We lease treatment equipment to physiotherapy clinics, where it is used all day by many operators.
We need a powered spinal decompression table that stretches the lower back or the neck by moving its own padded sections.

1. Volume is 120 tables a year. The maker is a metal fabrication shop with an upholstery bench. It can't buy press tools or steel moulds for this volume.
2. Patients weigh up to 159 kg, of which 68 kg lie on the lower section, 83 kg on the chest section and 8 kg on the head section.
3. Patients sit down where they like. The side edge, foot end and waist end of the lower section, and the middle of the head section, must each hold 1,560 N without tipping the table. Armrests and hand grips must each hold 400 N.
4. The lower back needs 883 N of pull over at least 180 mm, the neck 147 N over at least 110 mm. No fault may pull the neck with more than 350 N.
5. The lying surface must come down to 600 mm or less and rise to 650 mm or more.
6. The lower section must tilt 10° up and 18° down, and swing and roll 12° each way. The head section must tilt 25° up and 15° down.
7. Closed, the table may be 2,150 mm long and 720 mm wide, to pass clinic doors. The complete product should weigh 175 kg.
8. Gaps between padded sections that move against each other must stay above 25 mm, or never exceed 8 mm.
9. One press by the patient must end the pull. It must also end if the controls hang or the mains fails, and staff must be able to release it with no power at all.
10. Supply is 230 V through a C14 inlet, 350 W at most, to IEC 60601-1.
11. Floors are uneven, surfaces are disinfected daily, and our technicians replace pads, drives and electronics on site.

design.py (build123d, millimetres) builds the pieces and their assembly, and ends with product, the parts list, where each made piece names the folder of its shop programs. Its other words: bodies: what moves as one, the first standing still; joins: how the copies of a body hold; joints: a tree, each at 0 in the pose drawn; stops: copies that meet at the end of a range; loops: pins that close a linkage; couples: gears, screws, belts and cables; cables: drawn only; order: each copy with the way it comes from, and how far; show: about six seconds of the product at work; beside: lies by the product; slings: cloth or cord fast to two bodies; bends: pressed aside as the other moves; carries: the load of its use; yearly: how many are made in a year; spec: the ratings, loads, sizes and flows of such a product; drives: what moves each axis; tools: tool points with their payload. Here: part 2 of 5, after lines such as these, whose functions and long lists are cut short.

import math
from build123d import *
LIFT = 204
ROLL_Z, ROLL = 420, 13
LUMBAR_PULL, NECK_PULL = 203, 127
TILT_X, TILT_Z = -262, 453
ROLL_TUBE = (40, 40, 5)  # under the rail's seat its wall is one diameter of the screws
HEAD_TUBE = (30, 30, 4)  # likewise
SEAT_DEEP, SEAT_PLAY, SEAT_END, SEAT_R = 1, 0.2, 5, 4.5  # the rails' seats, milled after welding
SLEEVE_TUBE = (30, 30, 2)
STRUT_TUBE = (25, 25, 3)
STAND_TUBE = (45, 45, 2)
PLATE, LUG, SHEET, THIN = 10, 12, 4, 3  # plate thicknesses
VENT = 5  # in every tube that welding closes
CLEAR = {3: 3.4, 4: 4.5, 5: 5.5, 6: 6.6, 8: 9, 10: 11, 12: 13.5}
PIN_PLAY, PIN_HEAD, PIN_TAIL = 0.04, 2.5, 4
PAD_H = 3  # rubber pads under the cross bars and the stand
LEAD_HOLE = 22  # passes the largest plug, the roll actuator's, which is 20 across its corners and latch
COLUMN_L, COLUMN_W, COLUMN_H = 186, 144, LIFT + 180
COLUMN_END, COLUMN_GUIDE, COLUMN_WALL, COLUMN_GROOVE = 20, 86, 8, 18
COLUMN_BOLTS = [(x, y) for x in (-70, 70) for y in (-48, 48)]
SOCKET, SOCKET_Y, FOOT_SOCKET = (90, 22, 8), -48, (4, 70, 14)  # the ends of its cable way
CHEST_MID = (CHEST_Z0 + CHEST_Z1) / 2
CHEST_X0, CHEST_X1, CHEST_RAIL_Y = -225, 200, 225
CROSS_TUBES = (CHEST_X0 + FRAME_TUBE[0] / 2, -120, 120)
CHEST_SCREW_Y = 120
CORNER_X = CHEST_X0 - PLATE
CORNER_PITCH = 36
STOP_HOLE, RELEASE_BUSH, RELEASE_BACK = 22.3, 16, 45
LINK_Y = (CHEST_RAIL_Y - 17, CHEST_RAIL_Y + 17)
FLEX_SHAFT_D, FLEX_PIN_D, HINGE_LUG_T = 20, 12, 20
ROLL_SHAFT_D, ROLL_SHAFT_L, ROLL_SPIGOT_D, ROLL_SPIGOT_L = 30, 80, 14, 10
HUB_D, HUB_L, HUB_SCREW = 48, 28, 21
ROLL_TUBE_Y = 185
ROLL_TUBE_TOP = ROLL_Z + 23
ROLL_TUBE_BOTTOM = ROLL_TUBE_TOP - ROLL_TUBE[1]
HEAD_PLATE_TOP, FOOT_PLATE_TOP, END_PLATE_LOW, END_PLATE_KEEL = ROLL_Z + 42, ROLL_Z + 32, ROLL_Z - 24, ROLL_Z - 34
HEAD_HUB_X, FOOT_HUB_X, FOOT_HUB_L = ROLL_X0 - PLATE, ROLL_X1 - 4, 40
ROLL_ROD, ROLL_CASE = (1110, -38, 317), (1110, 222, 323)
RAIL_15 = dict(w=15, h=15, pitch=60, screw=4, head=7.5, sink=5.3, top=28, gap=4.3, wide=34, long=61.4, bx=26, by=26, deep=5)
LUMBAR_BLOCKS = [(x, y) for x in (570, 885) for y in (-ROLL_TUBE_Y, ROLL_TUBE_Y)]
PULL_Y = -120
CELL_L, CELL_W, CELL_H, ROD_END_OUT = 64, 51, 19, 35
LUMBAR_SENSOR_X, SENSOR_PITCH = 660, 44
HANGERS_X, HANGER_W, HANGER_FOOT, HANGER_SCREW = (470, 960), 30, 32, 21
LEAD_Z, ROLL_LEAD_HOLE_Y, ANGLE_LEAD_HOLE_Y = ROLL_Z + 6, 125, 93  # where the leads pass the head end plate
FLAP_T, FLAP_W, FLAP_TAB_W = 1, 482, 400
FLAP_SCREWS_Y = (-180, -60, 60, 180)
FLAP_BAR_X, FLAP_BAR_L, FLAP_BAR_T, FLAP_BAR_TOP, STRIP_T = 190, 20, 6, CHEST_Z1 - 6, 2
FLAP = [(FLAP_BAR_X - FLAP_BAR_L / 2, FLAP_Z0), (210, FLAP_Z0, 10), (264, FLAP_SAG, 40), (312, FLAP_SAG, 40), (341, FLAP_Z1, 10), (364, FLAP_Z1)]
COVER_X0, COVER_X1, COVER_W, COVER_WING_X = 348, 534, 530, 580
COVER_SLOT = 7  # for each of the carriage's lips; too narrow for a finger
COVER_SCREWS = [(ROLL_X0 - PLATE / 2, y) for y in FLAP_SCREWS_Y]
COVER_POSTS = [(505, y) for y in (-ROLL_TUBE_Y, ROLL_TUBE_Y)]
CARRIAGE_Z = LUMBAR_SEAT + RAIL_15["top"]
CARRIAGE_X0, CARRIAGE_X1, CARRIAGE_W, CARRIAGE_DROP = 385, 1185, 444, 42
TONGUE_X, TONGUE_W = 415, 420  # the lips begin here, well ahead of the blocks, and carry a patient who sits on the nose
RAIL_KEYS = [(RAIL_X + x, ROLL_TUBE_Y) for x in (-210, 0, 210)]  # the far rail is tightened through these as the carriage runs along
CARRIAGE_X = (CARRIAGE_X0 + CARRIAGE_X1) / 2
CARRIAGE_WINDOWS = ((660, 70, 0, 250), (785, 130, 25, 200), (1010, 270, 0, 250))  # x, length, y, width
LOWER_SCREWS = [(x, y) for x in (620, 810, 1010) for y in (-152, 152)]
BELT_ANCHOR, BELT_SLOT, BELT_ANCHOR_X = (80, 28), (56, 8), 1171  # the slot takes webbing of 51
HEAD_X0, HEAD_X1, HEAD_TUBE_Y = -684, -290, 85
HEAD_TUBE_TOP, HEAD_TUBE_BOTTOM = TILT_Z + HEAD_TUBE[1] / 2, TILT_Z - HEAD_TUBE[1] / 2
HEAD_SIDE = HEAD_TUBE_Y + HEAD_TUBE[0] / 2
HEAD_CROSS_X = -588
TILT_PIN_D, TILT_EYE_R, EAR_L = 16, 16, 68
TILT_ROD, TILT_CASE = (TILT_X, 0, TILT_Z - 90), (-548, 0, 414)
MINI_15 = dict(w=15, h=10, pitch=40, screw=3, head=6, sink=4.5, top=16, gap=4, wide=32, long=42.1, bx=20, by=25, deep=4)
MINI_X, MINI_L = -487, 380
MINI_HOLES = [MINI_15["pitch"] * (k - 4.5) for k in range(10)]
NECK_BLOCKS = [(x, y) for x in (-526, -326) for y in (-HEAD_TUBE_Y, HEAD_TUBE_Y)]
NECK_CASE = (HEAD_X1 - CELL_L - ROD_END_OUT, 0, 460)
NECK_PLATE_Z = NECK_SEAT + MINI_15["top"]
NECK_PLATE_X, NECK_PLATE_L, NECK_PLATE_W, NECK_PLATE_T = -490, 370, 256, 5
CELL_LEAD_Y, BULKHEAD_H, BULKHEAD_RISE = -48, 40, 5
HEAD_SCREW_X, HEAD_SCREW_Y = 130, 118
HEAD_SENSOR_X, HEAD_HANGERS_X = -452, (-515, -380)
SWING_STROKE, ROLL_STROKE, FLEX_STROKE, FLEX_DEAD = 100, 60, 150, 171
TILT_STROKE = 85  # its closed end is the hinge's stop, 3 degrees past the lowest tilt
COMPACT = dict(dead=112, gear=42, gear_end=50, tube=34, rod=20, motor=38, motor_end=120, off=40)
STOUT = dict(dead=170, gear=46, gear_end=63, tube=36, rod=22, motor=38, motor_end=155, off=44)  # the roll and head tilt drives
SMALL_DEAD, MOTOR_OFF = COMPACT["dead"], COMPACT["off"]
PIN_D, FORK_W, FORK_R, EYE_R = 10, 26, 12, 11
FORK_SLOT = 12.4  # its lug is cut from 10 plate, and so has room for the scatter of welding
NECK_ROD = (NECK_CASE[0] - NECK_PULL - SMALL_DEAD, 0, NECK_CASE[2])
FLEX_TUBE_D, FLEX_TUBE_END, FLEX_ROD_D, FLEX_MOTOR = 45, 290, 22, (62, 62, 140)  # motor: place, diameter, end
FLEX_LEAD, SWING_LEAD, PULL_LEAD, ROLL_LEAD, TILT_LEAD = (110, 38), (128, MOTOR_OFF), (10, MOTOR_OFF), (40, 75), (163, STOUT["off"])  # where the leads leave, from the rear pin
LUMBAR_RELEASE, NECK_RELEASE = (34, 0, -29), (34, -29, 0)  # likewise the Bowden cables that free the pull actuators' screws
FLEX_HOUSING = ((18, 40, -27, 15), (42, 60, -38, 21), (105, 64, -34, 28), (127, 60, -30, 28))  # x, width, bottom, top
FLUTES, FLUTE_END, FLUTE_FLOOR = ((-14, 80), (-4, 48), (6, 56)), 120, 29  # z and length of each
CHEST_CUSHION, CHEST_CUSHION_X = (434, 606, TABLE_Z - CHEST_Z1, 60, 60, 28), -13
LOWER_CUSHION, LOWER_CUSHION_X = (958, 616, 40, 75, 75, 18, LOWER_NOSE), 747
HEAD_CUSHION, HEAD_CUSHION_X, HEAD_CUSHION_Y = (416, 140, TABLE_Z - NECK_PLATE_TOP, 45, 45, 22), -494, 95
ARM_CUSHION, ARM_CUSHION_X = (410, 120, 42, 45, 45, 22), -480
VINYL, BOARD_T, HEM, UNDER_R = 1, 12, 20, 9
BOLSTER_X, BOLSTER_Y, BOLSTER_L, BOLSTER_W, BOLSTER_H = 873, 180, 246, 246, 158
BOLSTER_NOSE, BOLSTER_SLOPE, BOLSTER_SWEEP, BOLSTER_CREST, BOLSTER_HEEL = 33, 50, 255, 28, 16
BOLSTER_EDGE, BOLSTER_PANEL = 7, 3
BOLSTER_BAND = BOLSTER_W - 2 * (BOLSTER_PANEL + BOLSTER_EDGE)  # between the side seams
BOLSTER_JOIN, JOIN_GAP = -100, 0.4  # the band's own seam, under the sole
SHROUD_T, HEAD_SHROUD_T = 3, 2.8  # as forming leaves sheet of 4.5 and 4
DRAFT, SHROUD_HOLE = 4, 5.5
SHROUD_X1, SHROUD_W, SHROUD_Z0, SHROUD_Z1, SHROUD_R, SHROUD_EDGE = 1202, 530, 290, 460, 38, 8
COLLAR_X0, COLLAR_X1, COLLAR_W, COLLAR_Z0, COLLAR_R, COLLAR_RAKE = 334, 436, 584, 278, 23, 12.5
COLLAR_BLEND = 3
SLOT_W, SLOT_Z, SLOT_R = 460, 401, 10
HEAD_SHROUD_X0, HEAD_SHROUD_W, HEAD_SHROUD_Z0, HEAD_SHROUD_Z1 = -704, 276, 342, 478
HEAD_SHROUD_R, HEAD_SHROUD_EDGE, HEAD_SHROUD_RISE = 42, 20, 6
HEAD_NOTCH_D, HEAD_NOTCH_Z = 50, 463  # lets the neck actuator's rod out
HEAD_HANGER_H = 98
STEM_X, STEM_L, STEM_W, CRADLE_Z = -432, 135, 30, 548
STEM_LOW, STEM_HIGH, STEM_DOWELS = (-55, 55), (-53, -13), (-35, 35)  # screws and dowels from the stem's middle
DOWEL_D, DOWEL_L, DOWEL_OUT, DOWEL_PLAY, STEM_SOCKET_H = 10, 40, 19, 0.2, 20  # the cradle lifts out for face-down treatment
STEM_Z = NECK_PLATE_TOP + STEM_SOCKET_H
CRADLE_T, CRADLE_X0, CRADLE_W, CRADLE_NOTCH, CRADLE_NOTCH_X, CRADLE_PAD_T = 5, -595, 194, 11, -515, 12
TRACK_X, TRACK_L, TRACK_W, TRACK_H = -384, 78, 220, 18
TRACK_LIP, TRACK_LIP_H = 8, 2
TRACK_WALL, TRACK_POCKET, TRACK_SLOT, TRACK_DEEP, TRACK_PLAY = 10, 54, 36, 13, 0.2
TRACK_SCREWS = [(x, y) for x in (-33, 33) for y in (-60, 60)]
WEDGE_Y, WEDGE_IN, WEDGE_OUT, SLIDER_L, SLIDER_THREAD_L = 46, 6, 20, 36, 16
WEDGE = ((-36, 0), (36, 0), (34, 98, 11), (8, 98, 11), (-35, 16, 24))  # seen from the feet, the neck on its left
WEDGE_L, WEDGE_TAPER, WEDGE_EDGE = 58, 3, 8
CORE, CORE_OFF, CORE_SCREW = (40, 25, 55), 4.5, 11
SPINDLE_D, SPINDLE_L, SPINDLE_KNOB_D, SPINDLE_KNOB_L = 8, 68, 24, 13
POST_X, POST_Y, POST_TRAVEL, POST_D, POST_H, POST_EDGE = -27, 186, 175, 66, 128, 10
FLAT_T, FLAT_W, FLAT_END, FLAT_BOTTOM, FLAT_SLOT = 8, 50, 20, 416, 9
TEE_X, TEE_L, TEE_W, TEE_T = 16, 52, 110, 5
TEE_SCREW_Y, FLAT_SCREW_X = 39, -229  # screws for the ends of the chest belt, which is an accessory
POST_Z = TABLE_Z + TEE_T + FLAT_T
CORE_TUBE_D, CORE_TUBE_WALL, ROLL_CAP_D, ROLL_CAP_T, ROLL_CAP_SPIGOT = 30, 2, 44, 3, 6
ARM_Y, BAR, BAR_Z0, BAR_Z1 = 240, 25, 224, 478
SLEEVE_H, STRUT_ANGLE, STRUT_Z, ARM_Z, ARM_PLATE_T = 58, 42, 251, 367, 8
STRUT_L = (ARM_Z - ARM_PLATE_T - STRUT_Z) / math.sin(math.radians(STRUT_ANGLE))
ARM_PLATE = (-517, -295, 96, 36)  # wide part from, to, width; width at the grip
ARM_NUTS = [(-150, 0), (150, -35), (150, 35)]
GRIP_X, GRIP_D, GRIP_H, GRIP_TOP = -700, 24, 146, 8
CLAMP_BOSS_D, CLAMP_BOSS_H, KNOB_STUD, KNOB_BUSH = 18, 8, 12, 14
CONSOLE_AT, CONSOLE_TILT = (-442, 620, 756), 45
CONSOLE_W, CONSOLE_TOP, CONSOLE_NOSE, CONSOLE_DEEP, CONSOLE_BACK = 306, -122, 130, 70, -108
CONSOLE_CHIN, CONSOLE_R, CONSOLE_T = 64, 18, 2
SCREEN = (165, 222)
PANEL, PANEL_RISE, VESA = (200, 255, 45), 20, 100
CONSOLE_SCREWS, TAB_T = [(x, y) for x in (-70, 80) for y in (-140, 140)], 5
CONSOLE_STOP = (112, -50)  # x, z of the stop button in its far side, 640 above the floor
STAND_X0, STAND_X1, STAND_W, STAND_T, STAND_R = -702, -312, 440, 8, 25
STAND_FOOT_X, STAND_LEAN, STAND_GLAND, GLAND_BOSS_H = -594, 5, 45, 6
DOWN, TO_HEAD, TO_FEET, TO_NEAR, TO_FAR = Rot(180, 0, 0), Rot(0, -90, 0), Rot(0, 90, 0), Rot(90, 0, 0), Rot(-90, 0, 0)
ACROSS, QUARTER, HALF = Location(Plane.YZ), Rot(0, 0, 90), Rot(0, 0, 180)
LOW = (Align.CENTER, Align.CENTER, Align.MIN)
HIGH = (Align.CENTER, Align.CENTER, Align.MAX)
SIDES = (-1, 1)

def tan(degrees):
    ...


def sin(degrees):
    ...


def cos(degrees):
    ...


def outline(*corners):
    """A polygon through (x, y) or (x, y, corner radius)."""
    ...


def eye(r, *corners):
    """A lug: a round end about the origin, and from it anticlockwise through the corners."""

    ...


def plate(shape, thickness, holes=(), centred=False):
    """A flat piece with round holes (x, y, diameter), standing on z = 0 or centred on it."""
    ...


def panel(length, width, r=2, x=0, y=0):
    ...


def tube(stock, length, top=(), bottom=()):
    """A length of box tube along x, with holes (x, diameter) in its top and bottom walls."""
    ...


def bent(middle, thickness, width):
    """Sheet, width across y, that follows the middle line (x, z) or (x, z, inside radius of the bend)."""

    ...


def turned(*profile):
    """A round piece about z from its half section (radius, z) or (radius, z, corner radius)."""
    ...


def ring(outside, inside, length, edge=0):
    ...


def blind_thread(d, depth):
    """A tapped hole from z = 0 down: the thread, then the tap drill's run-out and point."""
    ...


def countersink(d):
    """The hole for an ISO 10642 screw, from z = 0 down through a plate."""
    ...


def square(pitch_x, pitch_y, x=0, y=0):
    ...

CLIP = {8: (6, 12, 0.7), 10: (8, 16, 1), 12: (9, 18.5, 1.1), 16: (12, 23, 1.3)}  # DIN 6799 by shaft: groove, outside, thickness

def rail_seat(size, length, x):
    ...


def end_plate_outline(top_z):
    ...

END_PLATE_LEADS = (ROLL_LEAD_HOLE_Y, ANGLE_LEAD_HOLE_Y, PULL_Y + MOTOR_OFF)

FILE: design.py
def make_head_end_plate():
    with BuildPart() as piece:
        add(plate(end_plate_outline(HEAD_PLATE_TOP), PLATE, [(0, 0, HUB_D + 0.2), (PULL_Y, 0, CLEAR[10]), *[(y, LEAD_Z - ROLL_Z, LEAD_HOLE) for y in END_PLATE_LEADS]]))
        with Locations(*[Pos(y, HEAD_PLATE_TOP - ROLL_Z, PLATE / 2) * TO_FAR for y in FLAP_SCREWS_Y]):
            add(blind_thread(4, 14), mode=Mode.SUBTRACT)
    return piece.part


def make_foot_end_plate():
    return plate(end_plate_outline(FOOT_PLATE_TOP), PLATE, [(0, 0, HUB_D + 0.2)])


def hub(length, bore_end):
    """A hub on z = 0 with its set screw's thread; bore_end is the last part of the bore's half section."""
    r, out = ROLL_SHAFT_D / 2, HUB_D / 2
    with BuildPart() as piece:
        add(turned((r, 0.5), (r + 0.5, 0), (out - 0.5, 0), (out, 0.5), (out, length - 1), (out - 1, length), *bore_end))
        with Locations(Pos(0, out, HUB_SCREW) * TO_FAR):
            Hole(4, out - r + 1)
    return piece.part


def make_head_hub():
    return hub(HUB_L, [(ROLL_SHAFT_D / 2 + 0.5, HUB_L), (ROLL_SHAFT_D / 2, HUB_L - 0.5)])


def make_foot_hub():  # the shaft stops on its shoulder
    r, stop = ROLL_SPIGOT_D / 2 + 0.5, FOOT_HUB_L + 2 - ROLL_SPIGOT_L
    return hub(FOOT_HUB_L, [(r, FOOT_HUB_L), (r, stop), (ROLL_SHAFT_D / 2, stop)])


def make_roll_shaft():  # a stub in each hub; the spigot of the foot one shows in the shroud's slot
    r, s, step, end = (ROLL_SHAFT_D - PIN_PLAY) / 2, ROLL_SPIGOT_D / 2, ROLL_SHAFT_L - ROLL_SPIGOT_L, ROLL_SHAFT_L
    return turned((0, 0), (r - 1, 0), (r, 1), (r, step - 1), (r - 1, step), (s, step), (s, end - 1), (s - 1, end), (0, end))


def make_roll_anchor():
    y, z = ROLL_TUBE_Y + ROLL_TUBE[0] / 2 - ROLL_CASE[1], ROLL_TUBE_BOTTOM - ROLL_CASE[2]
    shape = eye(EYE_R, (24, z - 20, 20), (y + 10, z + 20, 3), (y, z + 20), (y, z), (y - 34, z), (y - 34, z - 10, 3), (-EYE_R, 30, 15))
    return plate(shape, PLATE, [(0, 0, PIN_D)], centred=True)


def hanger_line(height):
    return [(SHEET / 2, height), (SHEET / 2, SHEET / 2, SHEET), (-HANGER_FOOT, SHEET / 2)]


def hanger(height):
    with BuildPart() as piece:
        add(bent(hanger_line(height), SHEET, HANGER_W))
        with Locations((-HANGER_SCREW, 0, 0)):
            Hole(2)
    return piece.part


HANGER_H = ROLL_TUBE_TOP - 12 - SHROUD_Z0 - SHROUD_T


def make_shroud_hanger():
    return hanger(HANGER_H)


def make_slide_cover():  # its head edge clamps the flap; the carriage's lips run in its slots, and its wings, if pressed, land on the shroud's rim
    y, lip = COVER_W / 2, (CARRIAGE_W - SHEET) / 2
    outer, inner, end = lip + COVER_SLOT / 2, lip - COVER_SLOT / 2, TONGUE_X - 5
    shape = both_sides([(COVER_X0, -y, 25), (COVER_WING_X, -y, 8), (COVER_WING_X, -outer, 8), (end, -outer, 3), (end, -inner, 3), (COVER_X1, -inner, 8)])
    with BuildPart() as piece:
        add(plate(shape, SHEET))
        with Locations(*[(x, y, SHEET) for x, y in COVER_SCREWS + COVER_POSTS]):
            add(countersink(4), mode=Mode.SUBTRACT)
    return piece.part


CARRIAGE_LINE = [(SHEET / 2 - CARRIAGE_W / 2, -CARRIAGE_DROP), (SHEET / 2 - CARRIAGE_W / 2, SHEET / 2, SHEET), (CARRIAGE_W / 2 - SHEET / 2, SHEET / 2, SHEET), (CARRIAGE_W / 2 - SHEET / 2, -CARRIAGE_DROP)]
LUMBAR_BLOCK_SCREWS = [p for x, y in LUMBAR_BLOCKS for p in square(RAIL_15["bx"], RAIL_15["by"], x, y)]


def make_lumbar_carriage():  # drawn with x across the table
    with BuildPart() as piece:
        add(bent(CARRIAGE_LINE, SHEET, CARRIAGE_X1 - CARRIAGE_X0))
        with BuildSketch():
            for s in SIDES:
                add(panel(CARRIAGE_W - TONGUE_W + 10, 2 * (TONGUE_X - CARRIAGE_X0), 4, s * (CARRIAGE_W + 10) / 2, CARRIAGE_X - CARRIAGE_X0))
        extrude(amount=CARRIAGE_DROP, both=True, mode=Mode.SUBTRACT)
        for x, length, y, width in CARRIAGE_WINDOWS:
            extrude(panel(width, length, 25, y, CARRIAGE_X - x), amount=SHEET, mode=Mode.SUBTRACT)
        with Locations(*[(y, CARRIAGE_X - x) for x, y in LOWER_SCREWS]):
            Hole(CLEAR[6] / 2)
        with Locations(*[(y, CARRIAGE_X - x) for x, y in RAIL_KEYS]):
            Hole(4)
        with Locations(*[(y, CARRIAGE_X - x, SHEET) for x, y in LUMBAR_BLOCK_SCREWS]):
            add(countersink(4), mode=Mode.SUBTRACT)
    return piece.part


def make_lumbar_lug():
    z = CARRIAGE_Z - ROLL_Z
    return plate(eye(EYE_R, (58, z - 6, 2), (58, z), (-EYE_R, z)), PLATE, [(0, 0, PIN_D)], centred=True)


def make_belt_anchor():  # the pelvic belt's tail runs between the bolsters and round the cushion's foot edge to here
    with BuildPart() as piece:
        add(plate(panel(*BELT_ANCHOR, 3), PLATE))
        with BuildSketch():
            SlotOverall(*BELT_SLOT)
        extrude(amount=PLATE, mode=Mode.SUBTRACT)
    return piece.part


# ======================================================================== head frame and neck carriage

HEAD_TUBE_X = (HEAD_X0 + HEAD_X1) / 2


def make_head_tube():
    top = [(MINI_X + x - HEAD_TUBE_X, MINI_15["screw"]) for x in MINI_HOLES]
    with BuildPart() as piece:
        add(tube(HEAD_TUBE, HEAD_X1 - HEAD_X0, top, [(HEAD_SENSOR_X + s * SENSOR_PITCH / 2 - HEAD_TUBE_X, 3) for s in SIDES]))
        extrude(Pos(0, 0, HEAD_TUBE[1] / 2) * rail_seat(MINI_15, MINI_L, MINI_X - HEAD_TUBE_X), amount=-SEAT_DEEP, mode=Mode.SUBTRACT)
    return piece.part


def make_head_cross_tube():
    return tube(HEAD_TUBE, 2 * HEAD_SIDE)


BULKHEAD_LEADS = (MOTOR_OFF, CELL_LEAD_Y)


def make_head_bulkhead():  # closes the tubes and carries the neck's load cell
    holes = [(0, NECK_CASE[2] - TILT_Z, CLEAR[10]), *[(y, BULKHEAD_RISE, LEAD_HOLE) for y in BULKHEAD_LEADS]]
    return plate(panel(2 * HEAD_SIDE, BULKHEAD_H, 2, 0, BULKHEAD_RISE), PLATE, holes)


def make_head_ear():
    return plate(eye(TILT_EYE_R, (-EAR_L, 10, 3), (-EAR_L, -10, 3)), LUG, [(0, 0, TILT_PIN_D + 2)], centred=True)


def make_head_lug():
    back, z = HEAD_CROSS_X + HEAD_TUBE[0] / 2 - TILT_CASE[0], HEAD_TUBE_BOTTOM - HEAD_TUBE[1] / 2 - TILT_CASE[2]
    return plate(eye(EYE_R, (back, z + 12), (back, z - 15)), PLATE, [(0, 0, PIN_D)], centred=True)


def make_head_hanger():
    return hanger(HEAD_HANGER_H)


NECK_BLOCK_SCREWS = [p for x, y in NECK_BLOCKS for p in square(MINI_15["bx"], MINI_15["by"], x, y)]
HEAD_SCREWS = square(2 * HEAD_SCREW_X, 2 * HEAD_SCREW_Y, HEAD_CUSHION_X)


def make_neck_carriage():
    with BuildPart() as piece:
        add(plate(panel(NECK_PLATE_L, NECK_PLATE_W, 28), NECK_PLATE_T, [(x - NECK_PLATE_X, y, CLEAR[6]) for x, y in HEAD_SCREWS]))
        for s in SIDES:
            extrude(panel(120, 70, 15, 62, s * 68), amount=NECK_PLATE_T, mode=Mode.SUBTRACT)
            extrude(panel(95, 60, 15, -115, s * 68), amount=NECK_PLATE_T, mode=Mode.SUBTRACT)
        with Locations(*[(x - NECK_PLATE_X, y, NECK_PLATE_T) for x, y in NECK_BLOCK_SCREWS]):
            add(countersink(3), mode=Mode.SUBTRACT)
        with Locations(*[Pos(STEM_X + x - NECK_PLATE_X, 0, 0) * DOWN for x in STEM_LOW]):
            add(countersink(5), mode=Mode.SUBTRACT)
    return piece.part


def make_neck_lug():
    z = NECK_PLATE_Z - NECK_ROD[2]
    return plate(eye(EYE_R, (EYE_R, z), (-32, z), (-32, z - 6, 2)), PLATE, [(0, 0, PIN_D)], centred=True)


# ======================================================================== head cradle

STEM_H = CRADLE_Z - STEM_Z


def make_cradle_socket():  # stays on the carriage, low in the slot between the head cushions
    with BuildPart() as piece:
        Box(STEM_L, STEM_W, STEM_SOCKET_H, align=LOW)
        with Locations(*[Pos(x, 0, 0) * DOWN for x in STEM_LOW]):
            add(blind_thread(5, 13), mode=Mode.SUBTRACT)
        with Locations(*[(x, 0, STEM_SOCKET_H) for x in STEM_DOWELS]):
            CounterSinkHole((DOWEL_D + DOWEL_PLAY) / 2, DOWEL_D / 2 + 1, counter_sink_angle=90)
    return piece.part


def make_cradle_stem():
    with BuildPart() as piece:
        Box(STEM_L, STEM_W, STEM_H, align=LOW)
        with Locations(*[Pos(x, 0, STEM_H) for x in STEM_HIGH]):
            add(blind_thread(5, 14), mode=Mode.SUBTRACT)
        with Locations(*[(x, 0, 0) for x in STEM_DOWELS]):
            Hole(DOWEL_D / 2)
    return piece.part


def cradle_corners():
    """The near half of the head rest's outline, from the track's middle; the head strap lies in the notch."""
    x0, notch, y = CRADLE_X0 - TRACK_X, CRADLE_NOTCH_X - TRACK_X, CRADLE_W / 2
    return [(x0, -y, 22), (notch - 8, -y, 8), (notch + 8, CRADLE_NOTCH - y, 8)]


def both_sides(half):
    return outline(*half, *[(x, -y, *r) for x, y, *r in half[::-1]])


def make_cradle_plate():
    x, y = TRACK_L / 2, TRACK_W / 2
    shape = both_sides([*cradle_corners(), (-x, CRADLE_NOTCH - CRADLE_W / 2, 3), (-x, -y, 4), (x, -y, 4)])
    with BuildPart() as piece:
        add(plate(shape, CRADLE_T, [(x, y, CLEAR[4]) for x, y in TRACK_SCREWS]))
        with Locations(*[(STEM_X + x - TRACK_X, 0, CRADLE_T) for x in STEM_HIGH]):
            add(countersink(5), mode=Mode.SUBTRACT)
    return piece.part


def cradle_pad_outline():
    return both_sides([*cradle_corners(), (-TRACK_L / 2 - 1, CRADLE_NOTCH - CRADLE_W / 2, 8)])


def make_cradle_pad():
    with BuildPart() as piece:
        extrude(cradle_pad_outline(), amount=CRADLE_PAD_T)
        fillet(piece.edges().group_by(Axis.Z)[-1], 5)
    return piece.part


SLOT_Y0, SLOT_Y1 = WEDGE_Y - SLIDER_L / 2 - WEDGE_IN, WEDGE_Y + SLIDER_L / 2 + WEDGE_OUT
POCKET_Y0, POCKET_Y1 = SLOT_Y0 - 4, TRACK_W / 2 - TRACK_WALL


def make_wedge_track():  # the slots' ends stop the sliders
    with BuildPart() as piece:
        extrude(panel(TRACK_L, TRACK_W, 4), amount=TRACK_H)
        chamfer(piece.edges().group_by(Axis.Z)[-1], 1)
        with Locations((0, 0, TRACK_H)):  # the wedges run between two lips
            Box(TRACK_L - 2 * TRACK_LIP, TRACK_W, TRACK_LIP_H, align=HIGH, mode=Mode.SUBTRACT)
        for s in SIDES:
            extrude(panel(TRACK_POCKET, POCKET_Y1 - POCKET_Y0, 5.5, 0, s * (POCKET_Y0 + POCKET_Y1) / 2), amount=TRACK_DEEP, mode=Mode.SUBTRACT)
            extrude(panel(TRACK_SLOT, SLOT_Y1 - SLOT_Y0, 5.5, 0, s * (SLOT_Y0 + SLOT_Y1) / 2), amount=TRACK_H, mode=Mode.SUBTRACT)
            with Locations(Pos(0, s * TRACK_W / 2, TRACK_DEEP / 2) * TO_FAR):
                Hole(SPINDLE_D / 2 + 0.1, TRACK_WALL)
        with Locations(*[Pos(x, y, 0) * DOWN for x, y in TRACK_SCREWS]):
            add(blind_thread(4, 9), mode=Mode.SUBTRACT)
    return piece.part


SLIDER_H = TRACK_H - TRACK_LIP_H + 0.5


def make_wedge_slider():
    with BuildPart() as piece:
        extrude(panel(TRACK_POCKET - 2 * TRACK_PLAY, SLIDER_L, 6), amount=TRACK_DEEP - TRACK_PLAY)
        extrude(panel(TRACK_SLOT - 2 * TRACK_PLAY, SLIDER_L, 6), amount=SLIDER_H)
        with Locations(Pos(0, -SLIDER_L / 2, TRACK_DEEP / 2) * TO_NEAR):
            add(turned((0, 0), (0, -SLIDER_L), (SPINDLE_D / 2, -SLIDER_L), (SPINDLE_D / 2, SLIDER_THREAD_L - SLIDER_L), (4.25, SLIDER_THREAD_L - SLIDER_L + 0.15), (4.25, 0)), mode=Mode.SUBTRACT)
        with Locations(*[Pos(s * CORE_SCREW, 0, 0) * DOWN for s in SIDES]):
            CounterBoreHole(CLEAR[4] / 2, 4, 5)
    return piece.part


def spindle_profile():
    r, knob, groove = (SPINDLE_D - PIN_PLAY) / 2, SPINDLE_KNOB_D / 2, CLIP[SPINDLE_D][0] / 2
    neck, tail = TRACK_WALL + 0.2, TRACK_WALL + 0.25 + CLIP[SPINDLE_D][2]
    return [(0, -SPINDLE_L), (r - 0.8, -SPINDLE_L), (r, 0.8 - SPINDLE_L), (r, -tail), (groove, -tail), (groove, -neck), (r, -neck), (r, 0),
            (knob, 0), (knob, SPINDLE_KNOB_L, 5), (0, SPINDLE_KNOB_L)]


def make_wedge_spindle():  # knurled knob and M8 spindle in one
    return turned(*spindle_profile())


def wedge_core_blank():
    with BuildPart() as core:
        with Locations((0, CORE_OFF, 0)):
            Box(*CORE, align=LOW)
    return core.part


def make_wedge_core():
    with BuildPart() as piece:
        add(wedge_core_blank())
        with Locations(*[Pos(s * CORE_SCREW, 0, 0) * DOWN for s in SIDES]):
            add(blind_thread(4, 11), mode=Mode.SUBTRACT)
    return piece.part


def make_neck_wedge():
    with BuildPart() as piece:
        with BuildSketch(Plane.YZ):
            add(outline(*WEDGE))
        extrude(amount=WEDGE_L, both=True)
        for s in SIDES:
            split(bisect_by=Plane((s * WEDGE_L / 2, 0, 0), z_dir=(-s * cos(WEDGE_TAPER), 0, -sin(WEDGE_TAPER))))
        flanks = piece.faces().sort_by(Axis.X)
        fillet([e for e in flanks[0].edges() + flanks[-1].edges() if e.center().Z > 1], WEDGE_EDGE)
        add(wedge_core_blank(), mode=Mode.SUBTRACT)
    return piece.part


# ======================================================================== shrouds


def tub(length, width, depth, corner, edge, wall, rise=0):
    """A drafted tub whose rim lies on z = 0 and whose round end is at x = 0; it runs on past -length, where its floor is depth down.
    The floor climbs by rise degrees toward the round end. With wall, the room inside it."""
    inset, down = wall / cos(DRAFT), depth + 20
    with BuildPart() as body:
        for z in (10, -down):
            back = inset - z * tan(DRAFT)
            with BuildSketch(Plane.XY.offset(z)):
                y, r = width / 2 - back, corner - back
                add(outline((-length - 40, -y), (-back, -y, r), (-back, y, r), (-length - 40, y)))
        loft(ruled=True)
        floor = Plane((-length, 0, -depth), z_dir=(-sin(rise), 0, cos(rise))).offset(wall)
        split(bisect_by=floor)
        fillet([e for e in body.faces().sort_by(Axis.Z)[0].edges() if e.center().X > -length - 39], edge - wall)
    return body.part


def lower_shroud_body(wall):
    with BuildPart() as body:
        with Locations((SHROUD_X1, 0, SHROUD_Z1)):
            add(tub(SHROUD_X1 - COLLAR_X0, SHROUD_W, SHROUD_Z1 - SHROUD_Z0, SHROUD_R, SHROUD_EDGE, wall))
        with Locations((COLLAR_X1, 0, SHROUD_Z1)):
            add(tub(COLLAR_X1 - COLLAR_X0, COLLAR_W, SHROUD_Z1 - COLLAR_Z0, COLLAR_R, SHROUD_EDGE, wall))
        step = body.faces().filter_by(lambda f: f.geom_type == GeomType.PLANE and f.normal_at().X > 0.9 and COLLAR_X0 < f.center().X < COLLAR_X1)[0]
        fillet(step.edges().sort_by(lambda e: e.distance_to((COLLAR_X1, 0, SHROUD_Z1)))[0], COLLAR_BLEND + wall)
    return body.part


SHROUD_SCREWS = [(x, s * (ROLL_TUBE_Y + ROLL_TUBE[0] / 2 - HANGER_SCREW)) for x in HANGERS_X for s in SIDES]


def make_lower_shroud():  # open at the hinge, where its collar is raked back; the carriage leaves through the slot
    with BuildPart() as piece:
        add(lower_shroud_body(0))
        add(lower_shroud_body(SHROUD_T), mode=Mode.SUBTRACT)
        split(bisect_by=Plane.XY.offset(SHROUD_Z1), keep=Keep.BOTTOM)
        split(bisect_by=Plane((COLLAR_X0, 0, SHROUD_Z1), z_dir=(cos(COLLAR_RAKE), 0, sin(COLLAR_RAKE))))
        with BuildSketch(Plane.YZ.offset(SHROUD_X1)):
            add(panel(SLOT_W, 2 * (SHROUD_Z1 - SLOT_Z), SLOT_R, 0, SHROUD_Z1))
        extrude(amount=-SHROUD_R, mode=Mode.SUBTRACT)
        with Locations(*[(x, y, SHROUD_Z0) for x, y in SHROUD_SCREWS]):
            Hole(SHROUD_HOLE / 2, 2 * SHROUD_T)
    return piece.part


def head_shroud_body(wall):
    with BuildPart() as body:
        with Locations(Pos(HEAD_SHROUD_X0, 0, HEAD_SHROUD_Z1) * HALF):
            add(tub(HEAD_X1 - HEAD_SHROUD_X0, HEAD_SHROUD_W, HEAD_SHROUD_Z1 - HEAD_SHROUD_Z0, HEAD_SHROUD_R, HEAD_SHROUD_EDGE, wall, HEAD_SHROUD_RISE))
    return body.part


def head_floor(x, y):
    """A place on the outside of the head shroud's floor, z square to it."""
    return Pos(x, y, HEAD_SHROUD_Z0 + (HEAD_X1 - x) * tan(HEAD_SHROUD_RISE)) * Rot(0, HEAD_SHROUD_RISE, 0)


HEAD_SHROUD_SCREWS = [head_floor(x, s * (HEAD_SIDE - HANGER_SCREW)) for x in HEAD_HANGERS_X for s in SIDES]


def make_head_shroud():
    with BuildPart() as piece:
        add(head_shroud_body(0))
        add(head_shroud_body(HEAD_SHROUD_T), mode=Mode.SUBTRACT)
        split(bisect_by=Plane.XY.offset(HEAD_SHROUD_Z1), keep=Keep.BOTTOM)
        split(bisect_by=Plane.YZ.offset(HEAD_X1), keep=Keep.BOTTOM)
        with Locations(Pos(HEAD_SHROUD_X0, 0, HEAD_NOTCH_Z) * TO_HEAD):
            Hole(HEAD_NOTCH_D / 2, HEAD_SHROUD_R)
        with Locations(*HEAD_SHROUD_SCREWS):
            Hole(SHROUD_HOLE / 2, 2 * SHROUD_T)
    return piece.part


# ======================================================================== upholstery: plywood, foam, and vinyl hemmed into a rebate


def cushion_outline(size, inset):
    x, y, head, foot = size[0] / 2 - inset, size[1] / 2 - inset, size[3] - inset, size[4] - inset
    if len(size) == 6:
        return outline((-x, -y, head), (x, -y, foot), (x, y, foot), (-x, y, head))
    straight, mitre, radius = size[6]
    start = straight / 2 - inset * tan(mitre / 2)
    return both_sides([(-x, -start, radius - inset), ((y - start) * tan(mitre) - x, -y, head), (x, -y, foot)])


def cushion_body(size, inset):
    with BuildPart() as body:
        with BuildSketch(Plane.XY.offset(inset)):
            add(cushion_outline(size, inset))
        extrude(amount=size[2] - 2 * inset)
        fillet(body.edges().group_by(Axis.Z)[-1], size[5] - inset)
        fillet(body.edges().group_by(Axis.Z)[0], UNDER_R - inset)
    return body.part


def cushion_board(size, nuts):
    with BuildPart() as piece:
        add(cushion_body(size, VINYL))
        split(bisect_by=Plane.XY.offset(BOARD_T), keep=Keep.BOTTOM)
        extrude(cushion_outline(size, HEM + 2), amount=VINYL)
        with Locations(*nuts):
            Hole(4)
    return piece.part


def cushion_foam(size):
    with BuildPart() as piece:
        add(cushion_body(size, VINYL))
        split(bisect_by=Plane.XY.offset(BOARD_T))
    return piece.part


def cushion_cover(size):
    with BuildPart() as piece:
        add(cushion_body(size, 0))
        add(cushion_body(size, VINYL), mode=Mode.SUBTRACT)
        extrude(cushion_outline(size, HEM), amount=VINYL, mode=Mode.SUBTRACT)
    return piece.part


CHEST_SCREWS = [(x, s * CHEST_SCREW_Y) for x in CROSS_TUBES[::2] for s in SIDES]
CHEST_NUTS = [(x - CHEST_CUSHION_X, y) for x, y in CHEST_SCREWS]
LOWER_NUTS = [(x - LOWER_CUSHION_X, y) for x, y in LOWER_SCREWS]
HEAD_NUTS = [(s * HEAD_SCREW_X, HEAD_SCREW_Y - HEAD_CUSHION_Y) for s in SIDES]


def make_chest_board():
    return cushion_board(CHEST_CUSHION, CHEST_NUTS)


def make_chest_foam():
    return cushion_foam(CHEST_CUSHION)


def make_chest_cover():
    return cushion_cover(CHEST_CUSHION)


def make_lower_board():
    return cushion_board(LOWER_CUSHION, LOWER_NUTS)


def make_lower_foam():
    return cushion_foam(LOWER_CUSHION)


def make_lower_cover():
    return cushion_cover(LOWER_CUSHION)


def make_head_board():
    return cushion_board(HEAD_CUSHION, HEAD_NUTS)


def make_head_foam():
    return cushion_foam(HEAD_CUSHION)


def make_head_cover():
    return cushion_cover(HEAD_CUSHION)


def make_arm_board():
    return cushion_board(ARM_CUSHION, ARM_NUTS)


def make_arm_foam():
    return cushion_foam(ARM_CUSHION)


def make_arm_cover():
    return cushion_cover(ARM_CUSHION)


def bolster_corners(inset):
    """Seen from the side: an upright back at x = 0, the crest, a long sweep down, and a round nose."""
    nose, top = BOLSTER_NOSE - BOLSTER_L - (BOLSTER_NOSE - inset) / tan(BOLSTER_SLOPE / 2), BOLSTER_H - inset
    return [(-inset, inset, BOLSTER_HEEL - inset), (-inset, top, BOLSTER_CREST - inset),
            (nose + (top - inset) / tan(BOLSTER_SLOPE), top, BOLSTER_SWEEP - inset), (nose, inset, BOLSTER_NOSE - inset)]


def bolster_outline(inset):
    return outline(*bolster_corners(inset))


def bolster_body(inset):
    side = BOLSTER_W / 2 - BOLSTER_PANEL - inset
    with BuildPart() as body:
        with BuildSketch(Plane.XZ):
            add(bolster_outline(inset))
        extrude(amount=side, both=True)
        fillet([e for f in body.faces().filter_by(Axis.Y) for e in f.edges()], BOLSTER_EDGE - inset)
        with BuildSketch(Plane.XZ.offset(side)):  # the side panels stand proud of their seams
            add(bolster_outline(BOLSTER_EDGE + 0.5 + inset * tan(25)))
        mirror(extrude(amount=BOLSTER_PANEL, taper=40), about=Plane.XZ)
        ends = body.faces().filter_by(Axis.Y).sort_by(Axis.Y)
        fillet(ends[0].edges() + ends[-1].edges(), BOLSTER_PANEL - inset)
    return body.part


def make_bolster_foam():
    return bolster_body(VINYL)


BOLSTER_LINE = [(BOLSTER_JOIN + JOIN_GAP / 2, VINYL / 2), *[(x, z, r - VINYL / 2) for x, z, r in bolster_corners(VINYL / 2)], (BOLSTER_JOIN - JOIN_GAP / 2, VINYL / 2)]


def make_bolster_cover():  # one band all round, sewn to itself and to the two side panels
    with BuildPart() as piece:
        with BuildSketch(Plane.XZ):
            add(bolster_outline(0))
            add(bolster_outline(VINYL), mode=Mode.SUBTRACT)
            with Locations((BOLSTER_JOIN, 0)):
                Rectangle(JOIN_GAP, 4 * VINYL, mode=Mode.SUBTRACT)
        extrude(amount=BOLSTER_BAND / 2, both=True)
    return piece.part


def bolster_panel(side):
    with BuildPart() as piece:
        add(bolster_body(0))
        add(bolster_body(VINYL), mode=Mode.SUBTRACT)
        split(bisect_by=Plane((0, side * BOLSTER_BAND / 2, 0), z_dir=(0, side, 0)))
    return piece.part


def make_near_bolster_panel():
    return bolster_panel(-1)


def make_far_bolster_panel():
    return bolster_panel(1)


def make_gap_flap():  # of silicone sheet: its edges stretch by up to a third as the section swings. Its tab lies between the rails
    tab = CHEST_X1 + THIN + 1 - FLAP[0][0]
    with BuildPart() as piece:
        add(bent(FLAP, FLAP_T, FLAP_W))
        with BuildSketch(Plane.XY.offset(FLAP_BAR_TOP)):
            for s in SIDES:
                add(panel(2 * tab, 2 * (FLAP_W - FLAP_TAB_W), 8, FLAP[0][0], s * (FLAP_W - FLAP_TAB_W / 2)))
        extrude(amount=FLAP_T, mode=Mode.SUBTRACT)
        with Locations(*[(FLAP_BAR_X, y, FLAP_BAR_TOP) for y in FLAP_SCREWS_Y], *[(x, y, HEAD_PLATE_TOP) for x, y in COVER_SCREWS]):
            Hole(CLEAR[4] / 2, 2 * FLAP_T)
    return piece.part


# ======================================================================== underarm posts

def make_post_upright():
    top = POST_Z - FLAT_T - CHEST_MID
    shape = panel(FLAT_W, POST_Z - FLAT_T - FLAT_BOTTOM, 1, 0, (top + FLAT_BOTTOM - CHEST_MID) / 2)
    return plate(shape, FLAT_T, [(0, s * CORNER_PITCH / 2, CLEAR[6]) for s in SIDES])


def make_post_bracket():
    x0 = CORNER_X - FLAT_T
    with BuildPart() as piece:
        add(plate(panel(FLAT_END - x0, FLAT_W, 1, (x0 + FLAT_END) / 2), FLAT_T, [(FLAT_SCREW_X, 0, 4)]))
        extrude(panel(POST_TRAVEL + 8, FLAT_SLOT, 0.5, POST_X - POST_TRAVEL / 2), amount=FLAT_T, mode=Mode.SUBTRACT)  # the bolt's square neck slides in it, from end to end
    return piece.part


def make_post_foot():
    return plate(panel(TEE_L, TEE_W, 3), TEE_T, [(0, s * TEE_SCREW_Y, 4) for s in SIDES])


def make_roll_core():
    return ring(CORE_TUBE_D, CORE_TUBE_D - 2 * CORE_TUBE_WALL, POST_H - 2 * ROLL_CAP_T)


def make_roll_cap():
    r, out, top = CORE_TUBE_D / 2 - CORE_TUBE_WALL - 0.15, ROLL_CAP_D / 2, ROLL_CAP_T + ROLL_CAP_SPIGOT
    return turned((4.25, 0), (out - 0.5, 0), (out, 0.5), (out, ROLL_CAP_T), (r, ROLL_CAP_T), (r, top - 1), (r - 1, top), (4.25, top))


def make_underarm_roll():
    h = POST_H - 2 * ROLL_CAP_T
    return turned((CORE_TUBE_D / 2, 0), (POST_D / 2, 0, POST_EDGE), (POST_D / 2, h, POST_EDGE), (CORE_TUBE_D / 2, h))


# ======================================================================== armrests


def make_arm_bar():
    with BuildPart() as piece:
        extrude(panel(BAR, BAR, 1.5), amount=BAR_Z1 - BAR_Z0)
        with Locations(*[Pos(0, 0, CHEST_MID + s * CORNER_PITCH / 2 - BAR_Z0) * TO_HEAD for s in SIDES]):
            Hole(CLEAR[6] / 2)
        with Locations(DOWN):
            add(blind_thread(6, 15), mode=Mode.SUBTRACT)
    return piece.part


def make_bar_stop():
    return plate(panel(*SLEEVE_TUBE[:2], 3), THIN, [(0, 0, CLEAR[6])])


def make_arm_sleeve():
    return tube(SLEEVE_TUBE, SLEEVE_H, top=[(0, CLEAR[8])])


def make_clamp_boss():
    return ring(CLAMP_BOSS_D, 8, CLAMP_BOSS_H)


def make_arm_strut():  # from the sleeve's face at x = 0 to the pad plate at STRUT_L
    with BuildPart() as piece:
        with Locations((STRUT_L / 2, 0, 0)):
            add(tube(STRUT_TUBE, STRUT_L + 60, bottom=[(0, VENT)]))
        split(bisect_by=Plane((0, 0, 0), z_dir=(cos(STRUT_ANGLE), 0, -sin(STRUT_ANGLE))))
        split(bisect_by=Plane((STRUT_L, 0, 0), z_dir=(sin(STRUT_ANGLE), 0, cos(STRUT_ANGLE))), keep=Keep.BOTTOM)
    return piece.part


def make_arm_plate():
    x0, x1, wide, tongue = ARM_PLATE
    tip = GRIP_X - GRIP_D / 2
    shape = both_sides([(tip, -tongue / 2, 14), (x0, -wide / 2, 50), (x1, -wide / 2, 5)])
    return plate(shape, ARM_PLATE_T, [(GRIP_X, 0, CLEAR[8])] + [(ARM_CUSHION_X + x, y, CLEAR[6]) for x, y in ARM_NUTS])


def make_hand_grip():
    with BuildPart() as piece:
        add(turned((0, 0), (GRIP_D / 2, 0), (GRIP_D / 2, GRIP_H, GRIP_TOP), (0, GRIP_H)))
        with Locations(DOWN):
            add(blind_thread(8, 16), mode=Mode.SUBTRACT)
    return piece.part


# ======================================================================== console and stand

CONSOLE = Pos(*CONSOLE_AT) * Rot(0, CONSOLE_TILT, 0)
STAND_TOP = PAD_H + STAND_T
STAND_POST = Pos(STAND_FOOT_X, CONSOLE_AT[1], STAND_TOP) * Rot(0, STAND_LEAN - 90, 0)
STAND_L = ((CONSOLE_AT[0] - STAND_FOOT_X) * sin(CONSOLE_TILT) + (CONSOLE_AT[2] - STAND_TOP) * cos(CONSOLE_TILT) - CONSOLE_DEEP) / cos(CONSOLE_TILT - STAND_LEAN)
STAND_MEETS = (CONSOLE.inverse() * STAND_POST * Pos(STAND_L, 0, 0)).position.X

NOSE_X = CONSOLE_NOSE - CONSOLE_T / 2 * tan(CONSOLE_CHIN / 2)
FRONT_LINE = [(CONSOLE_TOP, -CONSOLE_T / 2), (NOSE_X, -CONSOLE_T / 2, CONSOLE_R - CONSOLE_T), (NOSE_X + (CONSOLE_DEEP - 1) / tan(CONSOLE_CHIN), -CONSOLE_DEEP)]
BACK_LINE = [(CONSOLE_BACK + THIN / 2, -CONSOLE_T - 0.5), (CONSOLE_BACK + THIN / 2, THIN / 2 - CONSOLE_DEEP, CONSOLE_R - THIN), (FRONT_LINE[2][0] - 4, THIN / 2 - CONSOLE_DEEP)]
CONSOLE_INSIDE = CONSOLE_W - 2 * THIN


def make_console_front():
    with BuildPart() as piece:
        add(bent(FRONT_LINE, CONSOLE_T, CONSOLE_W))
        fillet(piece.edges().filter_by(Axis.Z).group_by(Axis.X)[0], CONSOLE_R - 4)
        extrude(panel(SCREEN[0] + 1, SCREEN[1] + 1, 1), amount=-CONSOLE_T, mode=Mode.SUBTRACT)
    return piece.part


def console_side_outline():
    nose = CONSOLE_NOSE - CONSOLE_T * tan(CONSOLE_CHIN / 2)
    chin = nose + (CONSOLE_DEEP - CONSOLE_T) / tan(CONSOLE_CHIN)
    return outline((CONSOLE_BACK, -CONSOLE_DEEP, CONSOLE_R), (chin, -CONSOLE_DEEP, 1), (nose, -CONSOLE_T, CONSOLE_R - CONSOLE_T), (CONSOLE_BACK, -CONSOLE_T))


def make_console_side():
    return plate(console_side_outline(), THIN, centred=True)


def make_far_console_side():  # with the hole of a 22 mm stop button
    return plate(console_side_outline(), THIN, [(*CONSOLE_STOP, STOP_HOLE)], centred=True)


def make_console_tab():
    return plate(panel(24, 2 * (CONSOLE_INSIDE / 2 - CONSOLE_SCREWS[1][1]), 1), TAB_T, [(0, 0, 5)])


def make_console_back():  # holes to VESA 100
    with BuildPart() as piece:
        add(bent(BACK_LINE, THIN, CONSOLE_INSIDE - 1))
        for d, places in ((CLEAR[5], CONSOLE_SCREWS), (CLEAR[4], square(VESA, VESA)), (24, [(STAND_MEETS, 0)])):
            with Locations(*[(x, y, -CONSOLE_DEEP) for x, y in places]):
                Hole(d / 2, THIN)
        with BuildSketch(Plane.XY.offset(-CONSOLE_DEEP)):  # vents
            with Locations(*square(110, 190, 20)):
                with GridLocations(10, 1, 4, 1):
                    SlotOverall(40, 4, rotation=90)
        extrude(amount=THIN, mode=Mode.SUBTRACT)
    return piece.part


def make_stand_post():  # the console's lead runs up inside it
    lean = CONSOLE_TILT - STAND_LEAN
    with BuildPart() as piece:
        with Locations((STAND_L / 2, 0, 0)):
            add(tube(STAND_TUBE, STAND_L + 60, bottom=[(STAND_GLAND - STAND_L / 2, 13)]))
        split(bisect_by=Plane((0, 0, 0), z_dir=(cos(STAND_LEAN), 0, sin(STAND_LEAN))))
        split(bisect_by=Plane((STAND_L, 0, 0), z_dir=(cos(lean), 0, -sin(lean))), keep=Keep.BOTTOM)
    return piece.part


def make_gland_boss():  # tapped M12 x 1.5
    return ring(20, 12, GLAND_BOSS_H)


def make_stand_plate():
    return plate(panel(STAND_X1 - STAND_X0, STAND_W, STAND_R), STAND_T)


# ======================================================================== bought units, drawn to their outside sizes


def make_column_case():  # outer profile and foot plate, with the worm gearmotor and lead screw standing on it
    top, inner = COLUMN_H - COLUMN_END, (COLUMN_L - 2 * COLUMN_WALL, COLUMN_W - 2 * COLUMN_WALL)
    with BuildPart() as unit:
        extrude(panel(COLUMN_L, COLUMN_W, 3), amount=top)
        with Locations(*square(COLUMN_L - 2 * COLUMN_GROOVE, COLUMN_W), *square(COLUMN_L, COLUMN_W - 2 * COLUMN_GROOVE)):
            Cylinder(1.5, top, align=LOW, mode=Mode.SUBTRACT)
        with Locations((0, 0, COLUMN_END)):
            Box(*inner, COLUMN_GUIDE + LIFT, align=LOW, mode=Mode.SUBTRACT)
            Box(inner[0] - 9.8, inner[1] - 9.8, top, align=LOW, mode=Mode.SUBTRACT)
            Box(60, 60, 45, align=LOW)
            Cylinder(10, top - COLUMN_END - 10, align=LOW)
        with Locations((50, 0, COLUMN_END)):
            Cylinder(22, 150, align=LOW)
        with Locations((FOOT_SOCKET[0] / 2 - COLUMN_L / 2, 0, COLUMN_END / 2)):
            Box(*FOOT_SOCKET, mode=Mode.SUBTRACT)
        with Locations(*COLUMN_BOLTS):
            Cylinder(5, COLUMN_END - 1, align=LOW, mode=Mode.SUBTRACT)
    return unit.part


def make_column_ram():  # inner profile with its guide pads, nut tube and head plate
    top, inner = COLUMN_H - COLUMN_END, (COLUMN_L - 2 * COLUMN_WALL, COLUMN_W - 2 * COLUMN_WALL)
    with BuildPart() as unit:
        with Locations((0, 0, COLUMN_END)):
            Box(inner[0] - 0.2, inner[1] - 0.2, COLUMN_GUIDE, align=LOW)
            Box(inner[0] - 10, inner[1] - 10, top - COLUMN_END, align=LOW)
            Box(inner[0] - 22, inner[1] - 22, top - COLUMN_END, align=LOW, mode=Mode.SUBTRACT)
        with Locations((0, 0, COLUMN_END + 50)):
            add(ring(36, 20.2, top - COLUMN_END - 50))
        with BuildSketch(Plane.XY.offset(top)):
            add(panel(COLUMN_L, COLUMN_W, 3))
        extrude(amount=COLUMN_END)
        with Locations((0, SOCKET_Y, COLUMN_H)):
            Box(*SOCKET, align=LOW)
        with Locations(*[(x, y, COLUMN_H) for x, y in COLUMN_BOLTS]):
            Cylinder(5, COLUMN_END - 1, align=HIGH, mode=Mode.SUBTRACT)
    return unit.part


def fork(reach, slot):
    """A slotted eye with its pin along y at the origin; its shank runs reach along x."""
    with BuildPart() as end:
        with BuildSketch(Plane.XZ):
            add(eye(FORK_R, (reach, -FORK_R), (reach, FORK_R)))
        extrude(amount=FORK_W / 2, both=True)
        Box(31, slot, 2 * FORK_R, mode=Mode.SUBTRACT)
        with Locations(TO_FAR):
            Hole((PIN_D + 0.1) / 2)
    return end.part


NUT_OFF, NUT_L = 16, 14  # the nut's back from the gear case, and its length


def inline_case(size, stroke, slot, *outlets):
    """Rear pin at the origin, rod along x, motor beside the tube on +y; a cable leaves each outlet along its z."""
    gear, r, off = size["gear_end"], size["tube"] / 2, size["off"]
    front, back, rod = stroke + size["dead"] - 24, gear + NUT_OFF, size["rod"] / 2 + 0.1
    with BuildPart() as unit:
        add(fork(19, slot))
        with BuildSketch(Plane.YZ.offset(18)):  # gear case
            with Locations((off / 2, 0)):
                SlotCenterToCenter(off, size["gear"])
        extrude(amount=gear - 18)
        with Locations(TO_FEET):
            add(turned((0, gear), (r, gear), (r, front), (rod, front), (rod, back + NUT_L + stroke), (r - 3.5, back + NUT_L + stroke),
                       (r - 3.5, back), (5, back), (5, back + stroke + 10), (0, back + stroke + 10)))  # tube and lead screw
        with Locations(Pos(0, off, 0) * TO_FEET):
            add(turned((0, gear), (size["motor"] / 2, gear), (size["motor"] / 2, size["motor_end"], 4), (0, size["motor_end"])))
        with Locations(*outlets):
            Cylinder(5, 10, align=HIGH)
    return unit.part


def inline_rod(size, stroke):
    """Front pin at the origin."""
    back, nut_r, r = size["gear_end"] + NUT_OFF - stroke - size["dead"], size["tube"] / 2 - 3.6, size["rod"] / 2
    with BuildPart() as unit:
        with Locations(HALF):
            add(fork(22, FORK_SLOT))
        with Locations(TO_FEET):
            add(turned((5.1, back), (nut_r, back), (nut_r, back + NUT_L), (r, back + NUT_L), (r, -22), (0, -22), (0, -30), (5.1, -30)))
    return unit.part


def make_swing_actuator_case():
    return inline_case(COMPACT, SWING_STROKE, FORK_SLOT, Pos(*SWING_LEAD) * TO_FEET)


def make_swing_actuator_rod():
    return inline_rod(COMPACT, SWING_STROKE)


def make_roll_actuator_case():
    return inline_case(STOUT, ROLL_STROKE, FORK_SLOT, Pos(*ROLL_LEAD) * TO_FAR)


def make_roll_actuator_rod():
    return inline_rod(STOUT, ROLL_STROKE)


def make_tilt_actuator_case():
    return inline_case(STOUT, TILT_STROKE, FORK_SLOT, Pos(*TILT_LEAD) * TO_FEET)


def make_tilt_actuator_rod():
    return inline_rod(STOUT, TILT_STROKE)


def make_lumbar_actuator_case():
    return inline_case(COMPACT, LUMBAR_PULL, 14.2, Pos(*PULL_LEAD) * TO_HEAD, Pos(*LUMBAR_RELEASE) * DOWN)


def make_lumbar_actuator_rod():
    return inline_rod(COMPACT, LUMBAR_PULL)


def make_neck_actuator_case():
    return inline_case(COMPACT, NECK_PULL, 14.2, Pos(*PULL_LEAD) * TO_HEAD, Pos(*NECK_RELEASE) * TO_NEAR)


def make_neck_actuator_rod():
    return inline_rod(COMPACT, NECK_PULL)


FLEX_EYE_W = LINK_Y[1] - LINK_Y[0] - PLATE - 0.6
FLEX_NUT_BACK = FLEX_TUBE_END - 12 - NUT_L - FLEX_STROKE


def make_flexion_actuator_case():  # right-angle type: its motor points in under the chest frame
    x, d, end = FLEX_MOTOR
    r, stop, mouth = FLEX_TUBE_D / 2, FLEX_NUT_BACK + NUT_L + FLEX_STROKE, FLEX_HOUSING[-1][0]
    with BuildPart() as unit:
        for place, width, bottom, top in FLEX_HOUSING:
            with BuildSketch(Plane.YZ.offset(place)):
                add(panel(width, top - bottom, 0.36 * width, 0, (top + bottom) / 2))
        loft()
        fillet(unit.faces().sort_by(Axis.X)[-1].edges(), 4)
        with BuildSketch(Plane.XZ.offset(FLUTE_FLOOR)):  # flutes, up to the collar
            for z, length in FLUTES:
                with Locations((FLUTE_END - length / 2, z)):
                    SlotOverall(length, 3.2)
        extrude(amount=10, mode=Mode.SUBTRACT)
        with BuildSketch(Plane.XZ):
            add(eye(12.5, (22, -12.5), (22, 12.5)))
            Circle((FLEX_PIN_D + 0.1) / 2, mode=Mode.SUBTRACT)
        extrude(amount=FLEX_EYE_W / 2, both=True)
        with Locations(Pos(x, 0, -8) * TO_FAR):
            add(turned((0, 10), (d / 2 - 4, 10), (d / 2 - 4, 40), (d / 2, 44), (d / 2, end, 8), (0, end)))
        with Locations(Pos(*FLEX_LEAD, 0) * TO_FAR):
            Cylinder(5, 12, align=HIGH)
        with Locations(TO_FEET):
            add(turned((0, mouth - 3), (r + 1.5, mouth - 3), (r + 1.5, mouth), (0, mouth)), mode=Mode.SUBTRACT)  # the seam between collar and tube
            add(turned((0, 100), (r, 100), (r, FLEX_TUBE_END, 3), (14, FLEX_TUBE_END), (14, FLEX_TUBE_END - 2), (0, FLEX_TUBE_END - 2)))  # its end is recessed for the rod's wiper
            add(turned((6, FLEX_NUT_BACK), (16, FLEX_NUT_BACK), (16, stop), (FLEX_ROD_D / 2 + 0.1, stop), (FLEX_ROD_D / 2 + 0.1, FLEX_TUBE_END),
                       (0, FLEX_TUBE_END), (0, stop), (6, stop)), mode=Mode.SUBTRACT)
    return unit.part


def make_far_flexion_actuator_case():  # the same type with its motor on the other hand
    with BuildPart() as unit:
        add(mirror(make_flexion_actuator_case(), about=Plane.XZ, mode=Mode.PRIVATE))
    return unit.part


def make_flexion_actuator_rod():
    back, r = FLEX_NUT_BACK - FLEX_STROKE - FLEX_DEAD, FLEX_ROD_D / 2
    with BuildPart() as unit:
        with Locations(TO_FEET):
            add(turned((6.1, back), (15.9, back), (15.9, back + NUT_L), (r, back + NUT_L), (r, -8), (0, -8), (0, -30), (6.1, -30)))
        with Locations(TO_FAR):
            Cylinder(15, FLEX_EYE_W)
            Hole((FLEX_PIN_D + 0.1) / 2)
    return unit.part


def make_load_cell():  # S type, tapped M10 at both ends; from x = 0, lying flat
    with BuildPart() as unit:
        extrude(panel(CELL_L, CELL_W, 2, CELL_L / 2), amount=CELL_H / 2, both=True)
        for s in SIDES:
            extrude(panel(3, CELL_W - 4, 1, CELL_L / 2 + s * 12.5, s * 7), amount=CELL_H, both=True, mode=Mode.SUBTRACT)
        with Locations(TO_HEAD, Pos(CELL_L, 0, 0) * TO_FEET):
            Cylinder(5, 16, align=HIGH, mode=Mode.SUBTRACT)
        with Locations(Pos(CELL_L / 2, CELL_W / 2, 0) * TO_FAR):
            Cylinder(4, 6, align=LOW)
    return unit.part


def make_rod_end():  # M10 male: bore along y, stud down
    with BuildPart() as unit:
        add(turned((0, -48), (4.4, -48), (5, -47.4), (5, -10), (0, -10)))
        with Locations(TO_FAR):
            Cylinder(14, 10.5)
            Cylinder(6.5, 14)
            Hole(5)
    return unit.part
